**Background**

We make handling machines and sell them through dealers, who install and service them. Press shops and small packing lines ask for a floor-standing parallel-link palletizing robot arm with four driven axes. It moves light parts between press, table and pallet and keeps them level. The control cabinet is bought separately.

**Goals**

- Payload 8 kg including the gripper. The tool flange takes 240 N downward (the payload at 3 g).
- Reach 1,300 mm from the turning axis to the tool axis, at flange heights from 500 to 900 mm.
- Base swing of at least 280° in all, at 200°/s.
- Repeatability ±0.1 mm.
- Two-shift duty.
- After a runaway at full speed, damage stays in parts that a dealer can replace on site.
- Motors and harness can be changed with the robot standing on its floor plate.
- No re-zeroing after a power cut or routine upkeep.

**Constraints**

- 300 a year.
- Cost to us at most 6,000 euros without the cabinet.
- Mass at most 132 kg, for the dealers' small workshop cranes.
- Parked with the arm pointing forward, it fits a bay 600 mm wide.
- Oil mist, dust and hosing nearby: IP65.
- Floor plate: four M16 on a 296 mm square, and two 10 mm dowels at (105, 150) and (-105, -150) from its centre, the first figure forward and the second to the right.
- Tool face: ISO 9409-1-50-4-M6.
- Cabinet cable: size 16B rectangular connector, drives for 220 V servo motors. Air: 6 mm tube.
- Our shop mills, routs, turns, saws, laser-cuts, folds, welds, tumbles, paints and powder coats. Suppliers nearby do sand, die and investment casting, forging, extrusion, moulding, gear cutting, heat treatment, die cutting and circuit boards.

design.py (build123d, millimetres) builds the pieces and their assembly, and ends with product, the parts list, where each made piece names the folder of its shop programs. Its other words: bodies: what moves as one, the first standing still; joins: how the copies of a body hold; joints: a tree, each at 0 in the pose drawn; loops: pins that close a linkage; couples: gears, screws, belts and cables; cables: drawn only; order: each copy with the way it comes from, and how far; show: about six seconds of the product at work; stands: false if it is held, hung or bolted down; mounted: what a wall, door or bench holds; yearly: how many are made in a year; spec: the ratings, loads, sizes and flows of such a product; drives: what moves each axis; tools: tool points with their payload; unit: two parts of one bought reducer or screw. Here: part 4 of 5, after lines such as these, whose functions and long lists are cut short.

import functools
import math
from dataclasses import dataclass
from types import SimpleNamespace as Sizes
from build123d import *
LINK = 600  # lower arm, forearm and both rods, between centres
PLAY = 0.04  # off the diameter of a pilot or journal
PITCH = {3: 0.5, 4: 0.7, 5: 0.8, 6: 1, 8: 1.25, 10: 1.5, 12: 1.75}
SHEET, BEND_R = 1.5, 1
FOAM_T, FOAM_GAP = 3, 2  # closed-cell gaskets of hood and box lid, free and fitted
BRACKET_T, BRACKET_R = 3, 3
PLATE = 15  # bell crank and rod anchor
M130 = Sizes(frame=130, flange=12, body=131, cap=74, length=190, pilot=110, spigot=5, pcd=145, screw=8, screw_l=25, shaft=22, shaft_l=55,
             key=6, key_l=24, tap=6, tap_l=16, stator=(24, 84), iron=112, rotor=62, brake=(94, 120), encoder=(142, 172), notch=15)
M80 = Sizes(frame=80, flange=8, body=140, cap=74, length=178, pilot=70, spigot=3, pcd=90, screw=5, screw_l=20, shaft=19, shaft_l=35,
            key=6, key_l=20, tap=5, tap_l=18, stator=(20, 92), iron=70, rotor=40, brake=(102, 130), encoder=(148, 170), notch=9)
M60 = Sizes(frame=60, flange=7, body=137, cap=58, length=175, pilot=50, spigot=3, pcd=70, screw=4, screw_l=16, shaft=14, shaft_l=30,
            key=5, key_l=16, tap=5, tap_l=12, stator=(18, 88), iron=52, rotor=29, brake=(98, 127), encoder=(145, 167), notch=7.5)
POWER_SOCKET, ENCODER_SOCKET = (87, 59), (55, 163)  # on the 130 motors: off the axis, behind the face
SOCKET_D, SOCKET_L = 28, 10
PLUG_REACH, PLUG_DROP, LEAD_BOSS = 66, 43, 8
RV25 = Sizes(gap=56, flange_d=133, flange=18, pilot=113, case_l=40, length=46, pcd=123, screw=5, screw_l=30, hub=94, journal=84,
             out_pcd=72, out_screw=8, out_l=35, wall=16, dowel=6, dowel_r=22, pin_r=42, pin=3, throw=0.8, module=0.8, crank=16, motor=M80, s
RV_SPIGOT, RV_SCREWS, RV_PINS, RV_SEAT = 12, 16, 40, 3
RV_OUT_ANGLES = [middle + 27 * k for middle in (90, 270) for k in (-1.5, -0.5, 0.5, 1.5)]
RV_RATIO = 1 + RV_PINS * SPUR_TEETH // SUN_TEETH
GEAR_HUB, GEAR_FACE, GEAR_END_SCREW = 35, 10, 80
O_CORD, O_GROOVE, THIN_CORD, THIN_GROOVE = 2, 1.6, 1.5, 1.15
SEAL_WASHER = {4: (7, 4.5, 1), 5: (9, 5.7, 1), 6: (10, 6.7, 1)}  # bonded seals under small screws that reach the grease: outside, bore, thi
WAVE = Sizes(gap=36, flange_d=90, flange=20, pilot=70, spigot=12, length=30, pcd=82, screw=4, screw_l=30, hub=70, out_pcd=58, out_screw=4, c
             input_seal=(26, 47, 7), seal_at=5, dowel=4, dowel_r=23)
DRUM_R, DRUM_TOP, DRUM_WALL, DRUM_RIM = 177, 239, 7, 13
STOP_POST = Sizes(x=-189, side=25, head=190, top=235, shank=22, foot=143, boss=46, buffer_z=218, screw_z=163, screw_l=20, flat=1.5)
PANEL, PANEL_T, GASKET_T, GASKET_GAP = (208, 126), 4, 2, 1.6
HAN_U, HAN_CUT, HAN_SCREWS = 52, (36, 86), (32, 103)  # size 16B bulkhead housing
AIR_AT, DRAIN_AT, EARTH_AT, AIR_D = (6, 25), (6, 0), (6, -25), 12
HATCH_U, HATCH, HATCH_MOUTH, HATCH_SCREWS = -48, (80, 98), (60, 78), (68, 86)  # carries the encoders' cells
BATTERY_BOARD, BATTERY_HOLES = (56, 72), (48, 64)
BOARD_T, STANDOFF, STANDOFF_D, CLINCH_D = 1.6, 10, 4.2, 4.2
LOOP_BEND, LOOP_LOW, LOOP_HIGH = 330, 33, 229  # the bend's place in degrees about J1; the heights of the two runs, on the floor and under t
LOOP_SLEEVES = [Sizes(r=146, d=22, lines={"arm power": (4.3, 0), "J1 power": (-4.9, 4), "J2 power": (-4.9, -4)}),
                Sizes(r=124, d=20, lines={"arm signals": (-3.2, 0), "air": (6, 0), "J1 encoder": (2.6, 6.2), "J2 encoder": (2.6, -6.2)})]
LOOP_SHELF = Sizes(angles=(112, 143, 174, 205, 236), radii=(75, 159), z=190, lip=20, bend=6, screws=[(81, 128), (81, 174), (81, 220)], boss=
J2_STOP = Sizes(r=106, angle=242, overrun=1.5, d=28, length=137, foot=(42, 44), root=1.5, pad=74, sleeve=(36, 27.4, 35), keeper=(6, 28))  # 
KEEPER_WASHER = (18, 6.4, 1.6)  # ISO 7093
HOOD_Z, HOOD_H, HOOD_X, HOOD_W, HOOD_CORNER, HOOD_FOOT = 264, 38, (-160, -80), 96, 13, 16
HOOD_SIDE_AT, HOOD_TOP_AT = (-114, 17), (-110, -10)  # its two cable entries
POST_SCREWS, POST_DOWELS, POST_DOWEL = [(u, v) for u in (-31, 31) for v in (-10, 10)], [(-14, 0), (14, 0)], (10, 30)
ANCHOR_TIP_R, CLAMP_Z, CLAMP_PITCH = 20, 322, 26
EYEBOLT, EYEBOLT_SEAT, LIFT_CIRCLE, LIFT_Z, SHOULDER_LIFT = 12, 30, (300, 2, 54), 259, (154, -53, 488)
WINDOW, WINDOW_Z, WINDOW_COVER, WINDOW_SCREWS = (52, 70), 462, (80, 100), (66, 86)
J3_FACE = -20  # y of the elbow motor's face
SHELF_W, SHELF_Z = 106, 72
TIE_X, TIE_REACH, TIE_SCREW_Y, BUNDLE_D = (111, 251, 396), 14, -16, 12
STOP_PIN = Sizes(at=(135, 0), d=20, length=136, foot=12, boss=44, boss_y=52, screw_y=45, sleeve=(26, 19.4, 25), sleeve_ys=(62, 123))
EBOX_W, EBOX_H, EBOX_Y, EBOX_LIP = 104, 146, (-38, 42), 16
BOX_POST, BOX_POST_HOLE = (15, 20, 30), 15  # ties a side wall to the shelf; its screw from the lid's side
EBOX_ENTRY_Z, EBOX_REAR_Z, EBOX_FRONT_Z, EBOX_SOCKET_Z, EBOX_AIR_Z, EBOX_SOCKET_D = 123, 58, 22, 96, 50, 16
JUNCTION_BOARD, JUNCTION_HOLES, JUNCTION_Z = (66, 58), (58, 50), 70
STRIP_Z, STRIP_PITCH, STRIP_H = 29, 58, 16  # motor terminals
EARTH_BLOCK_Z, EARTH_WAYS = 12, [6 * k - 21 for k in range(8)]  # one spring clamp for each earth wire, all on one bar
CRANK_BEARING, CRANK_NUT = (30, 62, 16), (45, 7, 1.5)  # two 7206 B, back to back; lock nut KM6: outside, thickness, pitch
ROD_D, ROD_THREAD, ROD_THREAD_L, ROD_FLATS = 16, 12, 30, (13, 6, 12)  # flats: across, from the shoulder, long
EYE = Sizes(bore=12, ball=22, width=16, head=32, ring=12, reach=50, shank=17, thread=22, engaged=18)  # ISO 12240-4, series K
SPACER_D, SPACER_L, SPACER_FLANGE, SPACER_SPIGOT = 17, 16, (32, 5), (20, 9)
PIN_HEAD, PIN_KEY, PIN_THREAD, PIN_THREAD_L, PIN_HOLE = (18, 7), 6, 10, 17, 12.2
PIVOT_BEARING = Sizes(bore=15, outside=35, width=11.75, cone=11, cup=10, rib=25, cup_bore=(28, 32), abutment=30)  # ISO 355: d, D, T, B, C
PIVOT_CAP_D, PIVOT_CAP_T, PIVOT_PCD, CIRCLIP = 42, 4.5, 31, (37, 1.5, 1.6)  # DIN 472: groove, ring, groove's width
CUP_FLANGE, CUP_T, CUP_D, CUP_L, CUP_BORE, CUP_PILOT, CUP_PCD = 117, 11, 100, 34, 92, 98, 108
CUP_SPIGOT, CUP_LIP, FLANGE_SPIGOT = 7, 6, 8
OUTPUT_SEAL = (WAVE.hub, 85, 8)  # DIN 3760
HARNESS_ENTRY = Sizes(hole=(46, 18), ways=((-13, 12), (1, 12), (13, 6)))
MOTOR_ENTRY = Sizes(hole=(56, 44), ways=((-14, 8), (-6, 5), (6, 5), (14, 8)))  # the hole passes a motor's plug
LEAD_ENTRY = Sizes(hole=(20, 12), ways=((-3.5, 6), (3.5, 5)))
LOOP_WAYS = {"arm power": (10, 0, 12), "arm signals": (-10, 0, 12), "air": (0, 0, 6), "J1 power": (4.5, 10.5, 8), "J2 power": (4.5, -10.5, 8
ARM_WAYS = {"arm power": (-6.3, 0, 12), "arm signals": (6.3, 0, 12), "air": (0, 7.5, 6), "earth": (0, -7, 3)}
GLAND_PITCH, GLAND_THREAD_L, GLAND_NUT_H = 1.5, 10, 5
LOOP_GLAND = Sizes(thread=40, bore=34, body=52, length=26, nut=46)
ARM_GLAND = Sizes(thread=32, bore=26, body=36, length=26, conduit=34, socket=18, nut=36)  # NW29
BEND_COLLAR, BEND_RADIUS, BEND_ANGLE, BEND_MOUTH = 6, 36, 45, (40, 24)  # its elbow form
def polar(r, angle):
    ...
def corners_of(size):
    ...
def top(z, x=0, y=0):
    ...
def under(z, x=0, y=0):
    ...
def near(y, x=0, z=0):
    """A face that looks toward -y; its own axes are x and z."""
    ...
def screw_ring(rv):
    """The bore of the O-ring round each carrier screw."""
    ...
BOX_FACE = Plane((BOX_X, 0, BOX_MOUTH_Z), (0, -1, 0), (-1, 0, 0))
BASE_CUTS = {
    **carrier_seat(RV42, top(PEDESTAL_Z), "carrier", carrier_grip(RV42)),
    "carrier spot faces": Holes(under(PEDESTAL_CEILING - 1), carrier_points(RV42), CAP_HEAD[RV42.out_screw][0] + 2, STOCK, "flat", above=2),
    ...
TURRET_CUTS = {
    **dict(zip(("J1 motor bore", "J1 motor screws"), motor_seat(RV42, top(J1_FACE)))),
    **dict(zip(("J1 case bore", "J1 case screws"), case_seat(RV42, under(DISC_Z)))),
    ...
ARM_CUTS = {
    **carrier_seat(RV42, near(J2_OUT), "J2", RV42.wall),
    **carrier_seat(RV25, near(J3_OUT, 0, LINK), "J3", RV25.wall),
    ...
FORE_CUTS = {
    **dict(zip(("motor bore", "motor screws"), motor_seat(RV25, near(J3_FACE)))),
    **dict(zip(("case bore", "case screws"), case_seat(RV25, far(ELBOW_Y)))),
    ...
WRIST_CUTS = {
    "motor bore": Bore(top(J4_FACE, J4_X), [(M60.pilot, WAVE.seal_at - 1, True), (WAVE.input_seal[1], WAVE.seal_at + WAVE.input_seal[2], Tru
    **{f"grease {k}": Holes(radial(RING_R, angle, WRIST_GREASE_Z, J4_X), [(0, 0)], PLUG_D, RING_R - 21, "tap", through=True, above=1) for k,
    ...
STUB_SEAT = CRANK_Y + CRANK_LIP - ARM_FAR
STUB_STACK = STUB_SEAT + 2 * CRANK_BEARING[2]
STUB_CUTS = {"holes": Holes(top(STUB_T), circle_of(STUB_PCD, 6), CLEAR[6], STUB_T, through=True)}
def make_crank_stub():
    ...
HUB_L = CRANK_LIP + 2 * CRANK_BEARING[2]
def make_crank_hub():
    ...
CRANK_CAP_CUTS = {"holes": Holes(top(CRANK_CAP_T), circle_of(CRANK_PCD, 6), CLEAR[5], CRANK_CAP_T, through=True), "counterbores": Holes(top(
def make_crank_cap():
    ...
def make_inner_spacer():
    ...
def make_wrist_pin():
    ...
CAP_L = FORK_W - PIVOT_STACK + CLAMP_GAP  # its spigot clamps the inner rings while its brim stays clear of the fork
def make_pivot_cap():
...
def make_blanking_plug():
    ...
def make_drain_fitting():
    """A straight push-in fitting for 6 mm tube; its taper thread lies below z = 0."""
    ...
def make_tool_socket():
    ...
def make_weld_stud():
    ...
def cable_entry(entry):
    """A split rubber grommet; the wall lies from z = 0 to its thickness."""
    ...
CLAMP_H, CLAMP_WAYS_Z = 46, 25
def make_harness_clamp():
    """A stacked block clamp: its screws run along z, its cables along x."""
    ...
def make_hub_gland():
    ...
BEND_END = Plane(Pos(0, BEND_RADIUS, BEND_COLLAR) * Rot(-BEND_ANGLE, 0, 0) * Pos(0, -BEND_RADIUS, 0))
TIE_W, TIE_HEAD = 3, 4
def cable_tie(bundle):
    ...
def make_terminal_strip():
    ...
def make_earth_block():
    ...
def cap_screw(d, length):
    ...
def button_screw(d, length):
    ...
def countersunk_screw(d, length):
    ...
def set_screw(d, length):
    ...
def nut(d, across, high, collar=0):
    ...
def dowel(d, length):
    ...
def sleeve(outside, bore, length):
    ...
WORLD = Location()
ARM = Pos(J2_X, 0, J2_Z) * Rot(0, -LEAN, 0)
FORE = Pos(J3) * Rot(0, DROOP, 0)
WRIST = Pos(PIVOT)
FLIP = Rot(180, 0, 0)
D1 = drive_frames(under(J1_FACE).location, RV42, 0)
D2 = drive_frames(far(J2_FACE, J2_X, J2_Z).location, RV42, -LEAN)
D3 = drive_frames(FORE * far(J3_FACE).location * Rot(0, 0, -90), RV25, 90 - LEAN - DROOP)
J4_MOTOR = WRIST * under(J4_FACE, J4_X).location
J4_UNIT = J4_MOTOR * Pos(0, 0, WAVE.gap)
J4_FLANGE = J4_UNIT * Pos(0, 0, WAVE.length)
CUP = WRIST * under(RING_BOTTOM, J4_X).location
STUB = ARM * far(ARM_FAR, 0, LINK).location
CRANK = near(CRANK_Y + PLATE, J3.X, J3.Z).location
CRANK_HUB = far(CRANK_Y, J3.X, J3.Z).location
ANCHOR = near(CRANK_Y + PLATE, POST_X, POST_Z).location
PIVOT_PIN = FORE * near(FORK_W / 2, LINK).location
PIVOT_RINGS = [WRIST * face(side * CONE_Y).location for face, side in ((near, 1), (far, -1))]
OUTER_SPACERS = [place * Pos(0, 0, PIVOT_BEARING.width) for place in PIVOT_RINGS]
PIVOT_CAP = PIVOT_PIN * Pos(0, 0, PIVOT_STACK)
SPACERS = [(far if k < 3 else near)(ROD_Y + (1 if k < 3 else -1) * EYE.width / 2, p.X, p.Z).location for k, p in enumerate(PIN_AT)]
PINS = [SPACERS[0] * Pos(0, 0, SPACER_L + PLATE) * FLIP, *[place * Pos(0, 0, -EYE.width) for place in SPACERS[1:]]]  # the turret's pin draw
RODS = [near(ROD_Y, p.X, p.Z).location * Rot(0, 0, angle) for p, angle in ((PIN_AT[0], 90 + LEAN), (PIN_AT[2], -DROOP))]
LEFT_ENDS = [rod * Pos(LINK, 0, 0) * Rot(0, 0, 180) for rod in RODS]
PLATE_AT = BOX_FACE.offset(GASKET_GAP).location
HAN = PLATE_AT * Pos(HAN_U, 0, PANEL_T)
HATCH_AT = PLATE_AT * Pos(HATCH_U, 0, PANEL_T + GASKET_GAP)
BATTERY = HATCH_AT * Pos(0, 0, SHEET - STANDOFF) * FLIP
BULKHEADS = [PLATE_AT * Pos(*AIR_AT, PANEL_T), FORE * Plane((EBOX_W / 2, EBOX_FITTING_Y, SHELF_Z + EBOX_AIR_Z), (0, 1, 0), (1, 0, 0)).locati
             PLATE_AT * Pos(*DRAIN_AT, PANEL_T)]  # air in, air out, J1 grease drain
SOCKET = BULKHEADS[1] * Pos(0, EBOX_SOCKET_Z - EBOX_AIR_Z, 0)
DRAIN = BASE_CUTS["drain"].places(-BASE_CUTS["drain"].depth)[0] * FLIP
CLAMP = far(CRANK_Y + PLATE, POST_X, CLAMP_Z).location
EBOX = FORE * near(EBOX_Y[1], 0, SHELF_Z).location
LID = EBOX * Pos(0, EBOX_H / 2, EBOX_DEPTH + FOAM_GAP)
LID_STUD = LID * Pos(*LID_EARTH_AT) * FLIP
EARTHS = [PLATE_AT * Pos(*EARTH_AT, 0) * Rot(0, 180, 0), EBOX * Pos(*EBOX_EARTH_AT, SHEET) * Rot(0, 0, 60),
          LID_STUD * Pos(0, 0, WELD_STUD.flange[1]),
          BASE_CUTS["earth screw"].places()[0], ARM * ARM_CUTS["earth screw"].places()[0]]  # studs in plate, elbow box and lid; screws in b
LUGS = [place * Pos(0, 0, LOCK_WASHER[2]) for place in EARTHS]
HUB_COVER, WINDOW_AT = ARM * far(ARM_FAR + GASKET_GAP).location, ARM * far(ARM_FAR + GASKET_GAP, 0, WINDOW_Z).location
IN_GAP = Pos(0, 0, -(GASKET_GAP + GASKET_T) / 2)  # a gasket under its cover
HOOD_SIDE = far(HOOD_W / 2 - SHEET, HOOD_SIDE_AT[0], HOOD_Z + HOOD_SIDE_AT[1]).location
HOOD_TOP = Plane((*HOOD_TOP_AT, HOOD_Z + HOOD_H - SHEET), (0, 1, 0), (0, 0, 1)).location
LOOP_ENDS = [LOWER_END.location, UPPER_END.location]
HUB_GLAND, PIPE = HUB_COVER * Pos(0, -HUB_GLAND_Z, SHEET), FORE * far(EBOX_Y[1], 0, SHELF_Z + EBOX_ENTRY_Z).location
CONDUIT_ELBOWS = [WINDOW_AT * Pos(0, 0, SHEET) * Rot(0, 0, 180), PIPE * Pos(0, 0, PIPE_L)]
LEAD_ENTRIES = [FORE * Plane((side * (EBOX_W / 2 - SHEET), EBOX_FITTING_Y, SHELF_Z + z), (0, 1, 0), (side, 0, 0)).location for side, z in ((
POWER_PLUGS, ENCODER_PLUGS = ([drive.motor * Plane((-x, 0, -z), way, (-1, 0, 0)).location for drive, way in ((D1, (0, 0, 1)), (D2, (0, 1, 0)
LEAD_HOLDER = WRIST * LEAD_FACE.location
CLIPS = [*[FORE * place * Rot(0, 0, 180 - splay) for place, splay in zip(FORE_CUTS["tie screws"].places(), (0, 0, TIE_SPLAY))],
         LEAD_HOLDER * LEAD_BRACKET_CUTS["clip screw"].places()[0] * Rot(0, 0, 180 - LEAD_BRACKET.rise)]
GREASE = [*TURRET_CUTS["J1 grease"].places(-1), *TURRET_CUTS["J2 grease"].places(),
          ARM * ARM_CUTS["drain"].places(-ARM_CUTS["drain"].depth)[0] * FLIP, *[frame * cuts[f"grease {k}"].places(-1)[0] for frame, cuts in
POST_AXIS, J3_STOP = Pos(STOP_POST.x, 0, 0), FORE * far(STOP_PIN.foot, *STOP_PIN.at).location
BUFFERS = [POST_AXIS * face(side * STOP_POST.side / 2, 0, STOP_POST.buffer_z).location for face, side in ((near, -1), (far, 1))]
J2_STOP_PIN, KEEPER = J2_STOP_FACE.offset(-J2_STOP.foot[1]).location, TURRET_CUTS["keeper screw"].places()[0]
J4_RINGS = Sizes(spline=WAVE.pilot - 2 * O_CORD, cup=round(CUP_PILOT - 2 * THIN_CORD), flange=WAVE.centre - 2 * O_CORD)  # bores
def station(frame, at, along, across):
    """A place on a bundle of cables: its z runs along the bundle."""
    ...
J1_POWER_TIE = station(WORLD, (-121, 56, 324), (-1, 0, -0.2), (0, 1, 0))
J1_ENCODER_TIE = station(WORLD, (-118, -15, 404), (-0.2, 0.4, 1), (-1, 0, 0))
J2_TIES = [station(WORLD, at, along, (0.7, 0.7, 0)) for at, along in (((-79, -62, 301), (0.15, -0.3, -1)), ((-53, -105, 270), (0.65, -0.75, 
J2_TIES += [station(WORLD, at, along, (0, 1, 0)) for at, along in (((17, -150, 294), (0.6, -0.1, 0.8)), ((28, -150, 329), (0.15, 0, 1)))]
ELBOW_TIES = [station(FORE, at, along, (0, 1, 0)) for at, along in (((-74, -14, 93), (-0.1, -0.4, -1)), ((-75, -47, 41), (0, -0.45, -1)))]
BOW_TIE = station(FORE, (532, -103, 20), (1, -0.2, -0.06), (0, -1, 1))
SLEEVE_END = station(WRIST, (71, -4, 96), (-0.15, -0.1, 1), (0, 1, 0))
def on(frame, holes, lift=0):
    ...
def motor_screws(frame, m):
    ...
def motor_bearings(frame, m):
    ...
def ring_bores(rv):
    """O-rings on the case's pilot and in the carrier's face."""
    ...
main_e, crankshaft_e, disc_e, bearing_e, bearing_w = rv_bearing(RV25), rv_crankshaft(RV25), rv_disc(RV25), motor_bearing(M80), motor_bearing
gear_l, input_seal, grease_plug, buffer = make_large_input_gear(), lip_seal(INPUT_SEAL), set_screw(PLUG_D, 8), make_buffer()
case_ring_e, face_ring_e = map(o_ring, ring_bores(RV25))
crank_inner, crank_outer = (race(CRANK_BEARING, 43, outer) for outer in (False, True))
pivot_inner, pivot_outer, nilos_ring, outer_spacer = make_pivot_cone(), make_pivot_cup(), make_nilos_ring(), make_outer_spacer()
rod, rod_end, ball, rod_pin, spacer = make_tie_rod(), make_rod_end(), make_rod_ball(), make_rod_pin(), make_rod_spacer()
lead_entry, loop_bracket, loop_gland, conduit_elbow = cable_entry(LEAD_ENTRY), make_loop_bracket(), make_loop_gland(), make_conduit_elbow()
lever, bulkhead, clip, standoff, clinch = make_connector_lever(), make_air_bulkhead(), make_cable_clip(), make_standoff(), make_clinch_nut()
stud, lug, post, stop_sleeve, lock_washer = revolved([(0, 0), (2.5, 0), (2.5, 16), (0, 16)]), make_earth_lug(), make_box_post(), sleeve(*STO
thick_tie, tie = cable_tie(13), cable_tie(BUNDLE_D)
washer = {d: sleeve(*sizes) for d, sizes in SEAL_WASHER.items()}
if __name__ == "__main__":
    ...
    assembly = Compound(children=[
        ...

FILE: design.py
        D3.case * rv_case(RV25),  # Elbow reducer case-1
        D3.carrier * rv_carrier(RV25),  # Elbow carrier-1
        *[place * main_e for place in D3.bearings],  # Elbow main bearing
        *[place * crankshaft_e for place in D3.cranks],  # Elbow crankshaft
        *[place * disc_e for place in D3.discs],  # Elbow cycloid disc
        D3.case_ring * case_ring_e,  # Elbow case ring-1
        D3.face_ring * face_ring_e,  # Elbow carrier ring-1
        D3.dowel * dowel(RV25.dowel, 16),  # Elbow carrier dowel-1
        *[place * cap_screw(RV25.screw, RV25.screw_l) for place in D3.case_screws],  # Elbow case screw
        *[place * o_ring(screw_ring(RV25), THIN_CORD) for place in D3.screw_rings],  # Elbow screw ring
        D3.load_ring * make_elbow_load_ring(),  # Elbow load ring-1
        *[place * cap_screw(RV25.out_screw, RV25.out_l) for place in D3.out_screws],  # Elbow carrier screw
        J4_MOTOR * motor_housing(M60),  # Wrist motor housing-1
        J4_MOTOR * motor_stator(M60),  # Wrist stator-1
        J4_MOTOR * motor_rotor(M60),  # Wrist rotor-1
        J4_MOTOR * motor_brake(M60),  # Wrist brake-1
        J4_MOTOR * motor_encoder(M60),  # Wrist encoder-1
        *[place * bearing_w for place in motor_bearings(J4_MOTOR, M60)],  # Wrist motor bearing
        J4_MOTOR * key_place(M60) * parallel_key(M60.key, M60.key_l),  # Wrist key-1
        *[place * cap_screw(M60.screw, M60.screw_l) for place in motor_screws(J4_MOTOR, M60)],  # Wrist motor screw
        J4_UNIT * make_circular_spline(),  # Circular spline-1
        J4_UNIT * make_flexspline(),  # Flexspline-1
        J4_UNIT * make_wave_generator(),  # Wave generator-1
        J4_UNIT * Pos(0, 0, WAVE_END) * cap_screw(M60.tap, 12),  # Generator screw-1
        *[place * cap_screw(WAVE.screw, WAVE.screw_l) for place in on(WRIST, WRIST_CUTS["reducer screws"], WAVE.flange) + on(J4_FLANGE, FLANGE_CUTS["holes"], SEAL_WASHER[4][2] - FLANGE_SINK)],  # Strain wave screw
        *[place * washer[WAVE.out_screw] for place in on(J4_FLANGE, FLANGE_CUTS["holes"], -FLANGE_SINK)],  # Flange washer
        J4_MOTOR * Pos(0, 0, WAVE.seal_at) * lip_seal(WAVE.input_seal),  # Wrist input seal-1
        J4_UNIT * Pos(0, 0, -WAVE.spigot / 2) * o_ring(J4_RINGS.spline),  # Spline ring-1
        CUP * Pos(0, 0, -CUP_SPIGOT / 2) * o_ring(J4_RINGS.cup, THIN_CORD),  # Cup ring-1
        J4_FLANGE * Pos(0, 0, -FLANGE_SPIGOT / 2) * o_ring(J4_RINGS.flange),  # Flange ring-1
        J4_FLANGE * Pos(WAVE.dowel_r, 0, -5) * dowel(WAVE.dowel, 10),  # Flange dowel-1
        CUP * make_wrist_cup(),  # Wrist cup-1
        CUP * Pos(0, 0, CUP_L - CUP_LIP) * FLIP * lip_seal(OUTPUT_SEAL),  # Output seal-1
        *[place * cap_screw(4, 20) for place in on(WRIST, WRIST_CUTS["cup screws"], CUP_T)],  # Cup screw
        J4_FLANGE * make_tool_flange(),  # Tool flange-1
        PIVOT_PIN * make_wrist_pin(),  # Wrist pin-1
        *[place * cap_screw(4, 12) for place in on(FORE, FORE_CUTS["pivot screws"], PIVOT_CAP_T)],  # Pin screw
        *[place * pivot_inner for place in PIVOT_RINGS],  # Pivot inner ring
        *[place * pivot_outer for place in PIVOT_RINGS],  # Pivot outer ring
        *[place * nilos_ring for place in PIVOT_RINGS],  # Nilos ring
        PIVOT_RINGS[0] * Pos(0, 0, PIVOT_BEARING.cone) * make_inner_spacer(),  # Inner spacer-1
        *[place * outer_spacer for place in OUTER_SPACERS],  # Outer spacer
        WRIST * near(CIRCLIP[1] / 2).location * make_circlip(),  # Circlip-1
        PIVOT_CAP * make_pivot_cap(),  # Pivot cap-1
        PIVOT_CAP * Pos(0, 0, CAP_L + PIVOT_CAP_T) * countersunk_screw(5, 25),  # Pivot screw-1
        STUB * make_crank_stub(),  # Crank stub-1
        *[place * countersunk_screw(6, 20) for place in on(STUB, STUB_CUTS["holes"])],  # Stub screw
        *[STUB * Pos(0, 0, STUB_SEAT + k * CRANK_BEARING[2]) * crank_inner for k in range(2)],  # Crank inner ring
        *[STUB * Pos(0, 0, STUB_SEAT + k * CRANK_BEARING[2]) * crank_outer for k in range(2)],  # Crank outer ring
        STUB * Pos(0, 0, STUB_STACK) * make_crank_nut(),  # Stub nut-1
        CRANK * make_bell_crank(),  # Bell crank-1
        CRANK_HUB * make_crank_hub(),  # Crank hub-1
        CRANK_HUB * Pos(0, 0, HUB_L) * make_crank_cap(),  # Crank cap-1
        *[place * cap_screw(5, 40) for place in on(CRANK_HUB * Pos(0, 0, HUB_L), CRANK_CAP_CUTS["counterbores"], -CRANK_CAP_CUTS["counterbores"].depth)],  # Crank screw
        ANCHOR * make_rod_anchor(),  # Rod anchor-1
        *[place * cap_screw(10, 35) for place in TURRET_CUTS["post screws"].places(PLATE)],  # Anchor screw
        *[place * dowel(*POST_DOWEL) for place in TURRET_CUTS["post dowels"].places(PLATE - POST_DOWEL[1])],  # Anchor dowel
        *[place * Pos(EYE.reach - EYE.engaged, 0, 0) * Rot(0, 90, 0) * Rot(0, 0, 90) * rod for place in RODS],  # Tie rod
        *[place * rod_end for place in RODS],  # Right rod end
        *[place * rod_end for place in LEFT_ENDS],  # Left rod end
        *[place * ball for place in RODS],  # Right rod ball
        *[place * ball for place in LEFT_ENDS],  # Left rod ball
        *[place * Pos(EYE.reach, 0, 0) * Rot(0, 90, 0) * nut(ROD_THREAD, 18, 6) for place in RODS],  # Right lock nut
        *[place * Pos(EYE.reach, 0, 0) * Rot(0, 90, 0) * nut(ROD_THREAD, 18, 6) for place in LEFT_ENDS],  # Left lock nut
        *[place * rod_pin for place in PINS],  # Rod pin
        *[place * spacer for place in SPACERS],  # Rod spacer
        *[place * Pos(0, 0, EYE.width + SPACER_L + PLATE) * nut(PIN_THREAD, 16, 8.4, 3) for place in PINS[:3]],  # Pin nut
        Pos(0, 0, DRUM_TOP) * make_dust_seal(),  # Dust seal-1
        *[place * buffer for place in BUFFERS],  # Buffer
        POST_AXIS * make_stop_post(),  # Stop post-1
        BASE_CUTS["post screw"].places(-STOP_POST.flat)[0] * set_screw(8, STOP_POST.screw_l),  # Stop post screw-1
        J2_STOP_PIN * make_shoulder_stop(),  # Shoulder stop-1
        J2_STOP_PIN * Pos(0, 0, J2_STOP.length - J2_STOP.sleeve[2]) * sleeve(*J2_STOP.sleeve),  # Shoulder stop sleeve-1
        KEEPER * sleeve(*KEEPER_WASHER),  # Keeper washer-1
        KEEPER * Pos(0, 0, KEEPER_WASHER[2]) * cap_screw(J2_STOP.keeper[0], 12),  # Keeper screw-1
        J3_STOP * make_stop_pin(),  # Stop pin-1
        *[J3_STOP * Pos(0, 0, y - STOP_PIN.foot) * stop_sleeve for y in STOP_PIN.sleeve_ys],  # Stop sleeve
        on(FORE, FORE_CUTS["stop screw"], -1 - PLAY / 2)[0] * set_screw(6, 10),  # Stop pin screw-1
        *[place * set_screw(EYEBOLT, 12) for place in TURRET_CUTS["eyebolts"].places()],  # Eyebolt plug
        DRAIN * make_drain_fitting(),  # Drain fitting-1
        *[place * loop_bracket for place in LOOP_ENDS],  # Loop bracket
        *[place * Pos(0, 0, BRACKET_T) * Rot(0, 0, half) * loop_gland for place, half in zip(LOOP_ENDS, (0, 180))],  # Loop gland
        *[place * FLIP * nut(LOOP_GLAND.thread, LOOP_GLAND.nut, GLAND_NUT_H) for place in LOOP_ENDS],  # Loop gland nut
        under(LOOP_SHELF.z).location * make_loop_shelf(),  # Loop shelf-1
        *[place * button_screw(5, 8) for place in BASE_CUTS["shelf screws"].places(SHEET)],  # Shelf screw
        *[place * button_screw(5, 14) for cuts in (BASE_CUTS, TURRET_CUTS) for place in cuts["bracket screws"].places(BRACKET_T)],  # Bracket screw
        *[place * button_screw(5, 14) for place in BASE_CUTS["panel screws"].places(GASKET_GAP + PANEL_T)],  # Plate screw
        BOX_FACE.offset((GASKET_GAP - GASKET_T) / 2).location * make_plate_gasket(),  # Plate gasket-1
        PLATE_AT * make_connector_plate(),  # Connector plate-1
        HAN * make_connector(),  # Connector-1
        *[HAN * Pos(u, v, HAN_FLANGE) * cap_screw(4, 8) for u, v in corners_of(HAN_SCREWS)],  # Connector screw
        *[HAN * Rot(0, 0, half) * lever for half in (0, 180)],  # Connector lever
        *[place * bulkhead for place in BULKHEADS],  # Bulkhead union
        *[place * Pos(0, 0, -wall) * FLIP * nut(AIR_D, 18, 6) for place, wall in zip(BULKHEADS, (PANEL_T, SHEET, PANEL_T))],  # Bulkhead nut
        BULKHEADS[2] * make_blanking_plug(),  # Blanking plug-1
        *[place * Pos(0, 0, -wall) * stud for place, wall in zip(EARTHS, (PANEL_T, SHEET))],  # Earth stud
        LID_STUD * make_weld_stud(),  # Weld stud-1
        *[place * lock_washer for place in EARTHS],  # Earth washer
        *[place * Rot(0, 0, 180) * lug for place in LUGS],  # Earth lug
        *[place * Pos(0, 0, 1) * nut(5, 8, 4.7) for place in LUGS[:3]],  # Earth nut
        *[place * Pos(0, 0, 1) * cap_screw(5, 10) for place in LUGS[3:]],  # Earth screw
        HATCH_AT * IN_GAP * make_hatch_gasket(),  # Hatch gasket-1
        HATCH_AT * make_battery_hatch(),  # Battery hatch-1
        *[HATCH_AT * Pos(*at, SHEET) * button_screw(4, 8) for at in corners_of(HATCH_SCREWS)],  # Hatch screw
        *[place * standoff for place in [HATCH_AT * Pos(*at, SHEET) * FLIP for at in corners_of(BATTERY_HOLES)] + [EBOX * Pos(*at, 0) for at in JUNCTION_POINTS + STRIP_POINTS]],  # Standoff
        BATTERY * make_battery_board(),  # Battery board-1
        EBOX * Pos(0, JUNCTION_Z, STANDOFF) * make_junction_board(),  # Junction board-1
        EBOX * Pos(0, STRIP_Z, STANDOFF) * make_terminal_strip(),  # Terminal strip-1
        EBOX * Pos(0, EARTH_BLOCK_Z, STANDOFF) * make_earth_block(),  # Earth block-1
        *[place * button_screw(3, 6) for place in [BATTERY * Pos(*at, BOARD_T) for at in corners_of(BATTERY_HOLES)] + [EBOX * Pos(*at, STANDOFF + BOARD_T) for at in JUNCTION_POINTS + STRIP_POINTS]],  # Board screw
        *[LID * Pos(*at, SHEET) * button_screw(3, 10) for at in LID_HOLES],  # Lid screw
        under(HOOD_Z + HOOD_H).location * make_cable_hood(),  # Cable hood-1
        top(HOOD_Z).location * make_hood_gasket(),  # Hood gasket-1
        HUB_COVER * IN_GAP * make_hub_gasket(),  # Hub gasket-1
        WINDOW_AT * IN_GAP * make_window_gasket(),  # Window gasket-1
        HUB_COVER * make_hub_cover(),  # Hub cover-1
        WINDOW_AT * make_window_cover(),  # Window cover-1
        *[place * button_screw(5, 10) for place in TURRET_CUTS["hood screws"].places(FOAM_GAP + SHEET) + on(FORE, FORE_CUTS["box screws"], SHEET)[:2]],  # Foot screw
        *[place * button_screw(5, 12) for name in ("hub cover screws", "window screws") for place in on(ARM, ARM_CUTS[name], GASKET_GAP + SHEET)],  # Cover screw
        *[place * post for place in on(FORE, FORE_CUTS["box screws"], SHEET)[2:]],  # Box post
        *[place * cap_screw(5, 40) for place in on(FORE, FORE_CUTS["box screws"], SHEET + BOX_POST[2])[2:]],  # Post screw
        CLAMP * make_harness_clamp(),  # Harness clamp-1
        *[CLAMP * Pos(0, side * CLAMP_PITCH / 2, CLAMP_H) * cap_screw(5, 55) for side in (-1, 1)],  # Clamp screw
        EBOX * make_elbow_box(),  # Elbow box-1
        LID * make_box_lid(),  # Box lid-1
        LID * Pos(0, 0, -FOAM_T) * make_lid_gasket(),  # Lid gasket-1
        *[EBOX * Pos(*at, EBOX_DEPTH - SHEET) * FLIP * clinch for at in LID_POINTS[2:]],  # Clinch nut
        SOCKET * make_tool_socket(),  # Tool socket-1
        SOCKET * Pos(0, 0, -SHEET) * FLIP * nut(EBOX_SOCKET_D, 20, 3),  # Socket nut-1
        HUB_GLAND * make_hub_gland(),  # Hub gland-1
        PIPE * make_cable_pipe(),  # Cable pipe-1
        *[place * conduit_elbow for place in CONDUIT_ELBOWS],  # Conduit elbow

        *[place * Pos(0, 0, -SHEET) * FLIP * nut(ARM_GLAND.thread, ARM_GLAND.nut, GLAND_NUT_H) for place in (HUB_GLAND, CONDUIT_ELBOWS[0], PIPE)],  # Gland nut
        HOOD_SIDE * cable_entry(HARNESS_ENTRY),  # Harness grommet-1
        HOOD_TOP * cable_entry(MOTOR_ENTRY),  # Motor grommet-1
        *[place * lead_entry for place in LEAD_ENTRIES],  # Lead grommet
        LEAD_HOLDER * make_lead_bracket(),  # Lead bracket-1
        *[place * button_screw(4, 10) for place in on(WRIST, WRIST_CUTS["bracket screws"], BRACKET_T)],  # Lead bracket screw
        *[place * thick_tie for place in J2_TIES],  # Shoulder cable tie
        *[place * Rot(0, 0, 180) * tie for place in [*ELBOW_TIES, BOW_TIE, SLEEVE_END]],  # Cable tie
        J1_POWER_TIE * cable_tie(8),  # Power lead tie-1
        J1_ENCODER_TIE * cable_tie(5),  # Encoder lead tie-1
        *[place * clip for place in CLIPS],  # Cable clip
        *[place * Pos(0, 0, 1) * button_screw(4, 8) for place in CLIPS],  # Clip screw
    ])


# ================================================================ the product
BLUE, BLACK, MOTOR_BLACK, STEEL, DARK = "#3c9cfc paint", "#141414 paint", "#1c1a1a paint", "steel", "blackened steel"
UP, DOWN, NEAR, FAR, REAR, AHEAD = (0, 0, 1), (0, 0, -1), (0, -1, 0), (0, 1, 0), (-1, 0, 0), (1, 0, 0)


def copies(name, first, last=None):
    return [f"{name}-{k}" for k in range(first, (last or first) + 1)]


def nth(name, k, count):
    """The k-th set of `count` copies."""
    return copies(name, (k - 1) * count + 1, k * count)


def point(frame, at=(0, 0, 0)):
    return [round(v, 4) for v in (frame * Pos(*at)).position]


def way(frame, along=UP):
    return [round(v, 6) for v in ((frame * Pos(*along)).position - frame.position).normalized()]


def made(name, material, finish, **more):
    return {name: {"folder": name.lower().replace(" ", "_"), "material": material, "finish": finish, **more}}


def bought(name, what, finish=None, material=None, grams=None, **more):
    return {name: {key: value for key, value in {"bought": what, "finish": finish, "material": material, "grams": grams, **more}.items() if value is not None}}


def thread(male, d, a, b, pitch=None):
    return {"male": male, "d": d, "pitch": pitch or PITCH[d], "from": list(a), "to": list(b)}


def gland_threads(g, male=True):
    return [thread(male, g.thread, (0, 0, 0), (0, 0, -GLAND_THREAD_L if male else GLAND_NUT_H), GLAND_PITCH)]


def motor_pieces(size, m, what, grams):
    sockets = [thread(True, SOCKET_D, (-x, 0, -z), (-x - SOCKET_L, 0, -z), 1.5) for x, z in (POWER_SOCKET, ENCODER_SOCKET)] if m is M130 else None
    return {**bought(f"{size} motor housing", what, MOTOR_BLACK, "aluminium", grams[0], threads=sockets), **bought(f"{size} stator", what, "copper", STEEL, grams[1]),
            **bought(f"{size} rotor", what, STEEL, STEEL, grams[2], threads=shaft_thread(m).threads()), **bought(f"{size} brake", what, DARK, STEEL, grams[3]),
            **bought(f"{size} encoder", what, "dark green plastic", "aluminium", grams[4]), **bought(f"{size} motor bearing", what, STEEL, STEEL, grams[5]),
            **bought(f"{size} key", f"parallel key DIN 6885 A {m.key}x{m.key}x{m.key_l}", STEEL, STEEL), **bought(f"{size} motor screw", f"ISO4762 M{m.screw}x{m.screw_l}", "zinc steel")}


def reducer_pieces(size, rv, what, grams, dowel_l):
    case_ring, face_ring = ring_bores(rv)
    return {**bought(f"{size} reducer case", what, DARK, STEEL, grams[0]), **bought(f"{size} carrier", what, STEEL, STEEL, grams[1], threads=carrier_threads(rv).threads()),
            **bought(f"{size} main bearing", what, STEEL, STEEL, grams[2]), **bought(f"{size} crankshaft", what, STEEL, STEEL, grams[3]), **bought(f"{size} cycloid disc", what, STEEL, STEEL, grams[4]),
            **bought(f"{size} case ring", f"ORING {case_ring}x{O_CORD}"), **bought(f"{size} carrier ring", f"ORING {face_ring}x{O_CORD}"), **bought(f"{size} carrier dowel", f"ISO2338 {rv.dowel}x{dowel_l}"),
            **bought(f"{size} case screw", f"ISO4762 M{rv.screw}x{rv.screw_l}", DARK), **bought(f"{size} carrier screw", f"ISO4762 M{rv.out_screw}x{rv.out_l}", DARK),
            **bought(f"{size} gear screw", f"ISO4762 M{rv.motor.tap}x{GEAR_END_SCREW}", DARK),
            **bought(f"{size} gear washer", f"bonded seal washer M{rv.motor.tap}", "zinc steel", STEEL, round(0.06 * rv.motor.tap, 1)), **bought(f"{size} screw ring", f"ORING {screw_ring(rv)}x{THIN_CORD}")}


def motor_copies(size, k):
    """The fixed parts of one motor."""
    return [f"{size} {part}-{k}" for part in ("motor housing", "stator", "brake", "encoder")] + nth(f"{size} motor bearing", k, 2)


def drive_copies(size, k, gear):
    """One cycloidal drive's copies, by what carries them."""
    return Sizes(motor=motor_copies(size, k), rotor=f"{size} rotor-{k}", key=f"{size} key-{k}", gear=gear, gear_screw=f"{size} gear screw-{k}", motor_screws=nth(f"{size} motor screw", k, 4),
                 case=[f"{size} reducer case-{k}", *nth(f"{size} main bearing", k, 2)], case_ring=f"{size} case ring-{k}", case_screws=nth(f"{size} case screw", k, RV_SCREWS),
                 carrier=f"{size} carrier-{k}", face_ring=f"{size} carrier ring-{k}", dowel=f"{size} carrier dowel-{k}", out_screws=nth(f"{size} carrier screw", k, len(RV_OUT_ANGLES)),
                 gear_washer=f"{size} gear washer-{k}", screw_rings=nth(f"{size} screw ring", k, len(RV_OUT_ANGLES)), cranks=nth(f"{size} crankshaft", k, 2), discs=nth(f"{size} cycloid disc", k, 2))


C1, C2, C3 = drive_copies("Large", 1, "Large input gear-1"), drive_copies("Large", 2, "Large input gear-2"), drive_copies("Elbow", 1, "Small input gear-1")
CYCLOIDAL = [("J1", D1, C1, "turret", "base"), ("J2", D2, C2, "turret", "lower arm"), ("J3", D3, C3, "forearm", "lower arm")]  # joint, places, copies, the bodies of case and carrier


def case_side(c):
    return [*c.motor, *c.motor_screws, *c.case, c.case_ring, *c.case_screws]


def carrier_side(c):
    return [c.carrier, c.face_ring, c.dowel, *c.screw_rings, *c.out_screws]


def hinge(name, on_body, moves, at, axis, **more):
    return {"name": name, "type": "hinge", "on": on_body, "moves": moves, "at": list(at), "axis": list(axis), **more}


def gearing(joint, d, c, case_body, carrier_body):
    """Bodies, hinges and couples inside one cycloidal drive: 40/20 teeth to the crankshafts, then 39 lobes in 40 pins."""
    axis, s = way(d.motor), rv_sizes(d.rv)
    bodies = {f"{joint} rotor": [c.rotor, c.key, c.gear, c.gear_washer, c.gear_screw]}
    joints = [hinge(f"{joint} rotor", case_body, f"{joint} rotor", point(d.motor), axis)]
    couples = [{"follows": f"{joint} rotor", "drive": joint, "ratio": RV_RATIO, "between": [c.gear, c.cranks[0]], "planet": True}]
    for k, side in enumerate((1, -1)):
        crank, disc = f"{joint} crankshaft {k + 1}", f"{joint} disc {k + 1}"
        bodies |= {crank: [c.cranks[k]], disc: [c.discs[k]]}
        joints += [hinge(crank, carrier_body, crank, point(d.cranks[k]), axis), hinge(disc, crank, disc, point(d.cranks[k], (side * d.rv.throw, 0, k * s.disc)), axis)]
        couples += [{"follows": crank, "drive": f"{joint} rotor", "ratio": -RV_PINS / RV_RATIO, "between": [c.cranks[k], c.gear], "planet": True},
                    {"follows": disc, "drive": joint, "ratio": RV_PINS, "between": [c.discs[k], c.case[0]], "unit": True}]
    return Sizes(bodies=bodies, joints=joints, couples=couples)


GEARING = [gearing(*drive) for drive in CYCLOIDAL]


# ---------------------------------------------------------------- order of assembly
def put(names, side=None, travel=60, **more):
    return {"put": [names] if isinstance(names, str) else names, **({"from": list(side), "travel": travel} if side else {}), **more}


def group(name, *steps):
    return {"group": name, "steps": list(steps)}


def drive_groups(joint, d, c):
    """The reducer with its rings and dowel, and the motor with its gear, as they are made ready on the bench."""
    out, back = way(d.motor), way(d.motor, DOWN)
    return [group(f"{joint} reducer", put([*c.case, c.carrier, *c.cranks, *c.discs]), put(c.case_ring, back, 20), put(c.face_ring, out, 10), put(c.dowel, out, 25)),
            group(f"{joint} motor", put([*c.motor, c.rotor]), put(c.key, way(d.rotor, AHEAD), 15), put(c.gear, out, 45), put(c.gear_washer, out, 10), put(c.gear_screw, out, 90))]


def rod_group(k):
    along, back = way(RODS[k - 1], AHEAD), way(RODS[k - 1], REAR)
    return group(f"rod {k}", put(f"Tie rod-{k}"), put(f"Right lock nut-{k}", back, 35), put(f"Left lock nut-{k}", along, 35),
                 put([f"Right rod end-{k}", f"Right rod ball-{k}"], back, 30), put([f"Left rod end-{k}", f"Left rod ball-{k}"], along, 30))


def earth_point(k, side=None, travel=20, **more):
    """Toothed washer, lug, and the nut or screw."""
    return [put(name, side, travel, **more) for name in (f"Earth washer-{k}", f"Earth lug-{k}", f"Earth nut-{k}" if k <= 3 else f"Earth screw-{k - 3}")]


def past_lip(inward, side=UP, travel=0):
    """The way out of the elbow box: off the seat, in from behind a lip, and through the mouth."""
    return [[length * v for v in along] for along, length in ((side, travel), (inward, 20), (NEAR, EBOX_DEPTH + 10)) if length]


def into_box(name, first, *off_seat):
    """A pair, one behind each lip."""
    return [put(f"{name}-{k}", path=past_lip(inward, *off_seat)) for k, inward in enumerate((FORE_AHEAD, FORE_REAR), first)]


def along_loop(k, length):
    return [length * v for v in way(LOOP_ENDS[k - 1])]


FORE_UP, FORE_DOWN, FORE_AHEAD, FORE_REAR = (way(FORE, side) for side in (UP, DOWN, AHEAD, REAR))
TIES = [*copies("Shoulder cable tie", 1, 4), *copies("Cable tie", 1, 4), "Power lead tie-1", "Encoder lead tie-1"]
ORDER = [
    *[bench for joint, d, c, *_ in CYCLOIDAL for bench in drive_groups(joint, d, c)],
    group("turret", put("Turret-1"), put("Input seal-1", UP), put("Input seal-2", NEAR), put("Grease plug-1", way(GREASE[0]), 20), put(["Grease plug-2", *copies("Eyebolt plug", 1, 2)], UP, 20),
          put("@J1 reducer", DOWN, 70), put(C1.case_screws, DOWN, 40), put("@J2 reducer", FAR, 70), put(C2.case_screws, FAR, 40),
          put("Shoulder stop-1", FAR, 50), put("Keeper washer-1", FAR, 100), put("Keeper screw-1", FAR, 110), put("Shoulder stop sleeve-1", FAR, 40)),
    group("stop post", put("Stop post-1"), put("Buffer-1", NEAR, 15), put("Buffer-2", FAR, 15)),
    group("loop end", put("Loop bracket-2"), put("Loop gland-2", along_loop(2, 1), 35), put("Loop gland nut-2", along_loop(2, -1), 15)),
    group("connector plate", put("Connector plate-1"), put("Earth stud-1", REAR, 25), *earth_point(1, AHEAD),
          put(["Connector-1", *copies("Connector lever", 1, 2)], REAR, 30), put(copies("Connector screw", 1, 4), REAR, 60), put("Bulkhead union-1", REAR, 30), put("Bulkhead nut-1", AHEAD, 25),
          put("Bulkhead union-3", REAR, 30), put("Bulkhead nut-3", AHEAD, 25), put("Blanking plug-1", REAR, 20)),
    group("hatch", put("Battery hatch-1"), put(copies("Standoff", 1, 4), REAR, 20), put("Battery board-1", AHEAD, 30), put(copies("Board screw", 1, 4), AHEAD, 20)),
    group("lower arm", put("Lower arm-1"), put([*C2.screw_rings, *C3.screw_rings], NEAR, 30), *earth_point(5, FAR, 60)),
    group("forearm", put("Forearm-1"), put("Input seal-3", NEAR), put("Grease plug-4", FORE_REAR, 20), put("Grease plug-5", FORE_DOWN, 20), put("@J3 reducer", FAR, 70), put(C3.case_screws, FAR, 40)),
    group("stop pin", put("Stop pin-1"), put("Stop sleeve-1", NEAR, 80), put("Stop sleeve-2", FAR, 30)),
    group("crank", put("Crank hub-1"), put(["Crank inner ring-1", "Crank outer ring-1"], FAR, 40), put(["Crank inner ring-2", "Crank outer ring-2"], FAR, 25)),
    group("crank plate", put("Bell crank-1"), put(copies("Rod spacer", 2, 3), NEAR, 15)),
    group("anchor", put("Rod anchor-1"), put("Rod spacer-1", NEAR, 15)),
    group("cup", put("Wrist cup-1"), put("Output seal-1", UP, 45), put("Cup ring-1", UP, 15)),
    group("flange", put("Tool flange-1"), put("Flange ring-1", UP, 15)),
    group("J4 reducer", put(["Circular spline-1", "Flexspline-1", "Wave generator-1"]), put("Spline ring-1", UP, 35), put("Flange dowel-1", DOWN, 15)),
    group("J4 motor", put([*motor_copies("Wrist", 1), "Wrist rotor-1"]), put("Wrist key-1", AHEAD, 15)),
    group("wrist", put("Wrist housing-1"), put("Circlip-1", NEAR, 35), put("Outer spacer-1", FAR, 35), put("Outer spacer-2", NEAR, 35), put(["Pivot inner ring-1", "Pivot outer ring-1"], FAR, 20),
          put("Inner spacer-1", NEAR, 50), put(["Pivot inner ring-2", "Pivot outer ring-2"], NEAR, 20), put("Nilos ring-1", FAR, 10), put("Nilos ring-2", NEAR, 10), put("Rod spacer-4", FAR, 15),
          put("Wrist input seal-1", UP, 100), *[put(f"Grease plug-{k}", way(GREASE[k - 1]), 20) for k in (6, 7)],
          put("Lead bracket-1", UP, 100), put(copies("Lead bracket screw", 1, 2), UP, 100),
          put("@J4 reducer", DOWN, 70), put(copies("Strain wave screw", 1, 8), DOWN, 40), put("@J4 motor", UP, 130), put(copies("Wrist motor screw", 1, 4), UP, 190),
          put("Generator screw-1", DOWN), put("@cup", DOWN, 40), put(copies("Cup screw", 1, 8), DOWN, 50), put("@flange", DOWN, 45), put(copies("Flange washer", 1, 8), DOWN, 25),
          put(copies("Strain wave screw", 9, 16), DOWN, 50)),
    group("elbow box", put("Elbow box-1"), put([*copies("Standoff", 5, 12), "Earth stud-2"], FAR, 20), *earth_point(2, path=past_lip(FORE_AHEAD, NEAR, 20)), *into_box("Clinch nut", 1, FAR, 10),
          put("Cable pipe-1", FAR, 20), put("Gland nut-3", NEAR, 90), put("Conduit elbow-2", FAR, 20), put("Lead grommet-1", FORE_REAR, 15), put("Lead grommet-2", FORE_AHEAD, 15)),
    group("lid", put("Box lid-1"), put("Weld stud-1", FAR, 20), put("Lid gasket-1", FAR, 20), *earth_point(3, FAR)),
    group("hood", put("Cable hood-1"), put("Harness grommet-1", FAR, 25), put("Motor grommet-1", UP, 15)),
    group("hub cover", put("Hub cover-1"), put("Hub gland-1", FAR, 15), put("Gland nut-1", NEAR, 15)),
    group("window cover", put("Window cover-1"), put("Conduit elbow-1", FAR, 15), put("Gland nut-2", NEAR, 15)),
    rod_group(1), rod_group(2),
    put("Base-1"), put("Dust seal-1", UP, 20), put("Loop bracket-1", UP, 230), put(copies("Bracket screw", 1, 2), UP, 230), *earth_point(4, UP, 230),
    put("Loop gland-1", path=[along_loop(1, 12), [-8, 0, 0], [0, 0, 230]]), put("Loop gland nut-1", path=[along_loop(1, -12), [0, 0, 15], [-200, 0, 0]]),
    put("Loop shelf-1", UP, 80), put([*copies("Shelf screw", 1, 3), *C1.screw_rings], UP, 70), put("@stop post", UP, 50), put("Stop post screw-1", REAR, 80),
    put("@turret", UP, 80), put(C1.out_screws, DOWN, 220), put("Drain fitting-1", DOWN, 200), put("@loop end", path=[along_loop(2, -36), [0, 0, 90]]), put(copies("Bracket screw", 3, 4), UP),
    put("Hood gasket-1", UP, 20), put("@hood", UP), put(copies("Foot screw", 1, 4), UP), put(copies("Anchor dowel", 1, 2), FAR, 60), put("@anchor", FAR), put(copies("Anchor screw", 1, 4), FAR),
    put("Harness clamp-1", FAR), put(copies("Clamp screw", 1, 2), FAR, 70),
    put("@J1 motor", UP, 200), put(C1.motor_screws, UP, 200), put("@J2 motor", NEAR, 140), put(C2.motor_screws, NEAR, 200),
    put("@lower arm", FAR, 160), put("Large load ring-1", FAR, 60), put(C2.out_screws, FAR, 100), put("Grease plug-3", FAR, 70),
    put("@forearm", NEAR, 50), put("Elbow load ring-1", FAR, 40), put(C3.out_screws, FAR, 70), put("@J3 motor", NEAR, 130), put(C3.motor_screws, NEAR, 190),
    put("@stop pin", FAR, 140), put("Stop pin screw-1", FORE_UP, 40),
    put("Crank stub-1", FAR, 20), put(copies("Stub screw", 1, 6), FAR, 50), put("@crank plate", FAR, 70), put("@crank", FAR, 50), put("Stub nut-1", FAR, 20),
    put("Crank cap-1", FAR, 20), put(copies("Crank screw", 1, 6), FAR, 45),
    put("@wrist", FORE_AHEAD), put("Wrist pin-1", FAR, 90), put(copies("Pin screw", 1, 3), FAR, 25), put("Pivot cap-1", NEAR, 40), put("Pivot screw-1", NEAR, 45),
    put("@rod 1", way(ARM, REAR), 150), put("@rod 2", UP, 120),
    put(copies("Rod pin", 2, 3), NEAR, 70), put(["Rod pin-1", "Rod pin-4"], FAR, 75), put("Pin nut-1", NEAR, 20), put(copies("Pin nut", 2, 3), FAR, 25),
    put([*copies("Motor plug", 1, 2), *copies("Encoder plug", 1, 2)], REAR, 15),
    put(["Hub gasket-1", "Window gasket-1"], FAR, 8), put("@hub cover", FAR, 30), put("@window cover", FAR, 30), put(copies("Cover screw", 1, 10), FAR, 20),
    put("@elbow box", FORE_UP, 30), *into_box("Foot screw", 5, FORE_UP, 15), *into_box("Box post", 1), *into_box("Post screw", 1, FORE_UP, 45),
    put(["Junction board-1", "Terminal strip-1", "Earth block-1"], NEAR, 90), put(copies("Board screw", 5, 12), NEAR, 90),
    put(["Bulkhead union-2", "Tool socket-1"], FORE_AHEAD, 30), put(["Bulkhead nut-2", "Socket nut-1"], path=[[-25 * v for v in FORE_AHEAD], [0, -60, 0]]),
    put("@lid", NEAR, 100), put(copies("Lid screw", 1, 4), NEAR, 20), put(copies("Cable clip", 1, 3), way(CLIPS[0]), 25), put(copies("Clip screw", 1, 3), way(CLIPS[0]), 25),
    put("Cable clip-4", way(CLIPS[3]), 25), put("Clip screw-4", way(CLIPS[3]), 25), put(TIES, in_place="tied"),
    put("Plate gasket-1", REAR, 20), put("@connector plate", REAR), put(copies("Plate screw", 1, 6), REAR, 30), put("Hatch gasket-1", REAR, 20), put("@hatch", REAR, 40), put(copies("Hatch screw", 1, 4), REAR, 20),
]


# ---------------------------------------------------------------- cables
def via(body, frame, at, along):
    return [body, point(frame, at), way(frame, along)]


def strand(stations, u=0, v=0, *_):
    """One line's points through a bundle's stations, each a body and a place."""
    return [via(body, place, (u, v, 0), UP) for body, place in stations]


def tied(body, *ties):
    """The stations of a bundle that runs straight through each tie."""
    return [(body, tie * Pos(0, 0, side * TIE_HEAD / 2)) for tie in ties for side in (-1, 1)]


def entering(fitting, z=0):
    """The station of a bundle that runs into a fitting's mouth."""
    return fitting * Pos(0, 0, z) * Rot(0, 180, 0)


def in_drum(r, angle, z, turn, rise=0, out=0):
    """A station of the J1 loop, running round the pedestal (turn: 1 or -1), up and outward."""
    along = Vector(*polar(turn, angle + 90), rise) + Vector(*polar(out, angle))
    return station(WORLD, (*polar(r, angle), z), along, (*polar(1, angle), 0))


def loop_run(r):
    """A sleeve's stations: from the lower gland down to the floor, up through the bend, and back to the upper gland."""
    bend_r, start, fan = (LOOP_HIGH - LOOP_LOW) / 2, LOOP_BEND - 45, LOOP_BEND - 90
    bend = [in_drum(r, LOOP_BEND + math.degrees(u / r), LOOP_LOW + bend_r + v, -v, u) for u, v in (polar(bend_r, angle) for angle in range(-90, 91, 45))]
    return [*[("base", place) for place in (in_drum(r - 8, fan, LOOP_LOW + 21, 1, -0.3, 0.2), in_drum(r, start, LOOP_LOW, 1), *bend[:3])],
            *[("turret", place) for place in (*bend[3:], in_drum(r, start, LOOP_HIGH, -1), in_drum(r - 8, fan, LOOP_HIGH - 2, -1, 0, -0.2))]]


# The J1 bend has 98 mm radius. Wrapped round J1, that leaves 81 and 77: 3.7 diameters of the thicker sleeve, and 6.4 of the thickest lines, which are made to flex at 5.
LOOP_MOUTH = BRACKET_T + LOOP_GLAND.length
# Every line has a loop in the connector box, which lets the plate come 150 mm off.
SERVICE_LOOP = [("base", station(WORLD, at, along, across)) for at, along, across in (((-186, -66, 120), (1, 0, 0.5), (0, 1, 0)), ((-143, -22, 146), (0.2, 1, 0.1), REAR), ((-134, 62, 108), DOWN, REAR))]
INTO_LOOP = [*SERVICE_LOOP, *[("base", LOOP_ENDS[0] * Pos(0, 0, z)) for z in (-GLAND_THREAD_L, LOOP_MOUTH)]]
OUT_OF_LOOP = [("turret", entering(LOOP_ENDS[1], z)) for z in (LOOP_MOUTH, BRACKET_T + BEND_COLLAR)]
# The elbow's conduit arches clear of the bell crank, from the lower arm's window to the pipe on the box.
BEND_STATIONS = [BEND_END.location * Pos(0, 0, z) for z in (BEND_MOUTH[1] - ARM_GLAND.socket, BEND_MOUTH[1])]
ELBOW_CONDUIT = [*[("lower arm", CONDUIT_ELBOWS[0] * place) for place in BEND_STATIONS], ("lower arm", station(ARM, (12, 236, LINK + 26), (0.12, 0, 1), REAR)),
                 *[("forearm", entering(CONDUIT_ELBOWS[1] * place)) for place in BEND_STATIONS[::-1]]]
UP_THE_ARM = [*[("lower arm", entering(HUB_GLAND, z)) for z in (ARM_GLAND.length, 0)], *[("lower arm", station(ARM, (0, y, z), UP, REAR)) for y, z in ((88, 6), (96, 62), (86, WINDOW_Z - 44))]]
OVER_THE_ELBOW = [("lower arm", CONDUIT_ELBOWS[0] * Pos(0, 0, BEND_COLLAR)), *ELBOW_CONDUIT, ("forearm", entering(CONDUIT_ELBOWS[1], BEND_COLLAR)), ("forearm", entering(PIPE))]
# The J4 leads lie in a sleeve that bows up from clip to clip. From the third clip to the wrist's, 330 mm hang free, with one tie on them, in a bow beside the fork.
# That bow stays 4 mm off the castings over the wrist's whole range, and is tightest at 85 degrees down: 54 mm radius, 9 diameters of the power lead
IN_CLIP, CLIP_PITCH = Pos(0, TIE_REACH, BUNDLE_D / 2 + 1) * Rot(0, -90, 0) * Rot(0, 0, 90), TIE_X[2] - TIE_X[1]
SLEEVE = [("forearm", station(FORE, (78, -14, 70), (0.3, -0.5, -0.8), FAR)), ("forearm", CLIPS[0] * IN_CLIP), ("forearm", CLIPS[0] * Pos(-CLIP_PITCH / 2, 0, 6) * IN_CLIP), ("forearm", CLIPS[1] * IN_CLIP),
          ("forearm", CLIPS[1] * Pos(-CLIP_PITCH / 2, -14, 6) * Rot(0, 0, 8) * IN_CLIP), ("forearm", CLIPS[2] * IN_CLIP), ("forearm", BOW_TIE), ("wrist", entering(CLIPS[3] * IN_CLIP))]
SLEEVE_RISE = [("wrist", station(WRIST, (72, -3.5, 82), UP, NEAR)), *tied("wrist", SLEEVE_END * Rot(0, 0, 180))]


def j1_loop(name):
    """One line from the connector box, through the lower gland, its sleeve and the upper gland."""
    own = next(s for s in LOOP_SLEEVES if name in s.lines)
    return [*strand(INTO_LOOP, *LOOP_WAYS[name]), *strand(loop_run(own.r), *own.lines[name]), *strand(OUT_OF_LOOP, *LOOP_WAYS[name])]


def from_connector(name, u, v):
    return [via("base", HAN, (u, v, -14), DOWN), *j1_loop(name)]


def through(body, frame, x, lean=(0, 0)):
    return via(body, frame, (x, 0, SHEET / 2), (*lean, 1))


def on_turret(at, along):
    return via("turret", WORLD, at, along)


def motor_lead(k, plug, rises_at, *run):
    """Up through the hood's top, and on to a plug."""
    return [on_turret((*rises_at, HOOD_Z - 4), UP), through("turret", HOOD_TOP, MOTOR_ENTRY.ways[k][0], (-0.3 * (k < 2), -0.3)), *run, via("turret", plug, (PLUG_DROP, 0, PLUG_REACH), REAR)]


def arm_harness(name, k, *end):
    """Out of the hood, through the clamp and the hub's gland, up the hollow lower arm and over the elbow into its box."""
    x, (u, v, _) = HARNESS_ENTRY.ways[k][0], ARM_WAYS[name]
    return [on_turret((HOOD_SIDE_AT[0] + x, 16, 252), (0, 0.5, 1)), through("turret", HOOD_SIDE, x, (0, -0.3)), on_turret((HOOD_SIDE_AT[0] + 32 + x * 0.7, 134 - x * 0.7, 306), (1, 1, 0.3)),
            via("turret", CLAMP, (-12, 0, CLAMP_WAYS_Z - x), AHEAD), via("turret", CLAMP, (12, 0, CLAMP_WAYS_Z - x), AHEAD), on_turret((130, 212 - x, 322), (1, 0.3, 0.2)),
            *strand(UP_THE_ARM + OVER_THE_ELBOW, u, v), *end]


def in_box(x, y, z, along):
    return via("forearm", FORE, (x, y, SHELF_Z + z), along)


def from_lug(body, k):
    return via(body, LUGS[k - 1], (-17, 0, 2.5), REAR)


def earth_clamp(k):
    return in_box(EARTH_WAYS[k], EBOX_Y[1] - STANDOFF - STRIP_H, EARTH_BLOCK_Z, FAR)


def earth_core(k, x, z):
    """A motor cable's green-yellow core, from where its jacket ends to a clamp of its own."""
    return cable(2, [in_box(x, STRIP_Y - 4, z, (0, -1, -0.6)), in_box(EARTH_WAYS[k], STRIP_Y - 9, EARTH_BLOCK_Z + 8, DOWN), earth_clamp(k)], GREEN_YELLOW)


def elbow_lead(k, start):
    x, y = LEAD_ENTRY.ways[k][0], J3_FACE - lead_places(M80)[k]
    return [start, through("forearm", LEAD_ENTRIES[0], x), *strand(tied("forearm", *ELBOW_TIES), 0.8 * x),
            via("forearm", FORE, (-54, -70 - 25 * k, -30), (0.6, -0.6, -0.6)), via("forearm", FORE, (-9, y, -M80.frame / 2 - LEAD_BOSS / 2), AHEAD)]


def wrist_lead(k, start, *loop):
    x = LEAD_ENTRY.ways[k][0]
    return [start, through("forearm", LEAD_ENTRIES[1], x), *strand(SLEEVE, 0.8 * x), *loop, via("wrist", J4_MOTOR, (-M60.frame / 2 - LEAD_BOSS, 0, -lead_places(M60)[k]), AHEAD)]


def cable(d, points, finish="black rubber"):
    return {"d": d, "finish": finish, "through": points}


STRIP_Y, BOARD_Y, GREEN_YELLOW = EBOX_Y[1] - STANDOFF - STRIP_H, EBOX_Y[1] - STANDOFF - BOARD_T - 8, "#9ab820 rubber"
J2_DOWN, J2_UP = tied("turret", *J2_TIES[:2]), tied("turret", *J2_TIES[2:])

# The cabinet (220/380 V, 2 kVA) is a unit of its own, with the mains fuses and the fence's gate switch; all rails enter by the base's connector.
#   Motor power, 3 x 220 V from four servo drives, which limit the current and which the two-channel stop circuit cuts (safe torque off):
#     J1 and J2 6 A rated, 18 A peak, each on its own cable (4 x 1 mm2 and a brake pair) to the motor's 6-pole plug;
#     J3 4 A, 12 A peak and J4 2.8 A, 8.4 A peak in the arm power cable (12 x 0.75 mm2) to the terminal strip, and on by their leads.
#   Brakes, 24 V from the cabinet's brake relays, closed without power: J1 and J2 0.7 A, J3 0.5 A, J4 0.3 A, on two cores of the power cable each.
#   Encoders, RS-485, which also report the windings' temperature; each has its own 5 V 0.2 A and 0 V from its drive, and its own shield, which ends on the connector's housing:
#     J1 and J2 on their own cables to the motor's 10-pole plug; J3 and J4 in the arm signal cable, by the junction board, where their sockets differ.
#   Encoder back-up, 3.6 V 0.2 mA from the battery board, fused, by its lead to the connector, where it joins the four encoder cables.
#   Tool, 24 V 1 A with four inputs and two outputs: arm signal cable, junction board (fuse and service lamp), tool socket. Air: 6 mm tube from union to union.
#   Earth: from the connector's two PE terminals to the plate's stud and to the base's own screw; a core in each power cable to its motor, which sits on a bare face
#     of turret, forearm or wrist; in the elbow box the earth block takes seven wires, each in a clamp of its own: the arm power cable's two earth cores, those of the J3 and J4 leads,
#     and one each to the box, its lid and the lower arm. The strip keeps ten ways for phases and brakes, and two spare. Each lug lies on a toothed washer and bare metal.
# The white tube drains J1's grease to the connector plate. The last four are J1's sleeves, the elbow's conduit and the forearm's sleeve, whose braid and corrugations are left off
CABLES = [
    cable(8, from_connector("J1 power", -9, 18) + motor_lead(3, POWER_PLUGS[0], (-122, 17), on_turret((-93, 28, 326), (0.1, 1, 0.25)), *strand(tied("turret", J1_POWER_TIE)), on_turret((-153, 28, 308), (-0.1, -1, -0.1)))),
    cable(5, from_connector("J1 encoder", -9, 31) + motor_lead(2, ENCODER_PLUGS[0], (-104, 22), on_turret((-97, -24, 360), (-0.35, -0.1, 1)), *strand(tied("turret", J1_ENCODER_TIE)))),
    cable(8, from_connector("J2 power", 9, -18) + motor_lead(0, POWER_PLUGS[1], (-128, 6), on_turret((-96, -46, 322), (0.7, -0.7, 0)), *strand(J2_DOWN, -2.5), *strand(J2_UP, 2.5))),
    cable(5, from_connector("J2 encoder", 9, -31) + motor_lead(1, ENCODER_PLUGS[1], (-138, 12), on_turret((-92, -41, 322), (0.7, -0.7, 0)), *strand(J2_DOWN, 4), *strand(J2_UP, -4),
                                                               on_turret((48, -205, 345), (0.4, -1, 0)))),
    cable(12, from_connector("arm power", 8, -4) + arm_harness("arm power", 0, in_box(8, 0, 84, DOWN), in_box(8, STRIP_Y - 4, STRIP_Z + 6, (0, 0.3, -1)))),
    cable(12, from_connector("arm signals", -8, 4) + arm_harness("arm signals", 1, in_box(-6, 4, 86, DOWN), in_box(-2, BOARD_Y - 3, 56, (0, 1.2, -1)))),
    cable(6, [via("base", BULKHEADS[0], (0, 0, -18), DOWN), *j1_loop("air"), *arm_harness("air", 2, in_box(14, 12, 84, DOWN), via("forearm", BULKHEADS[1], (0, 0, -18), UP))], "blue plastic"),
    cable(6, elbow_lead(0, in_box(-18, STRIP_Y, STRIP_Z + 5, (0, -1, 0.5)))),
    cable(5, elbow_lead(1, in_box(-20, BOARD_Y, JUNCTION_Z - 10, (-0.5, -1, 0)))),
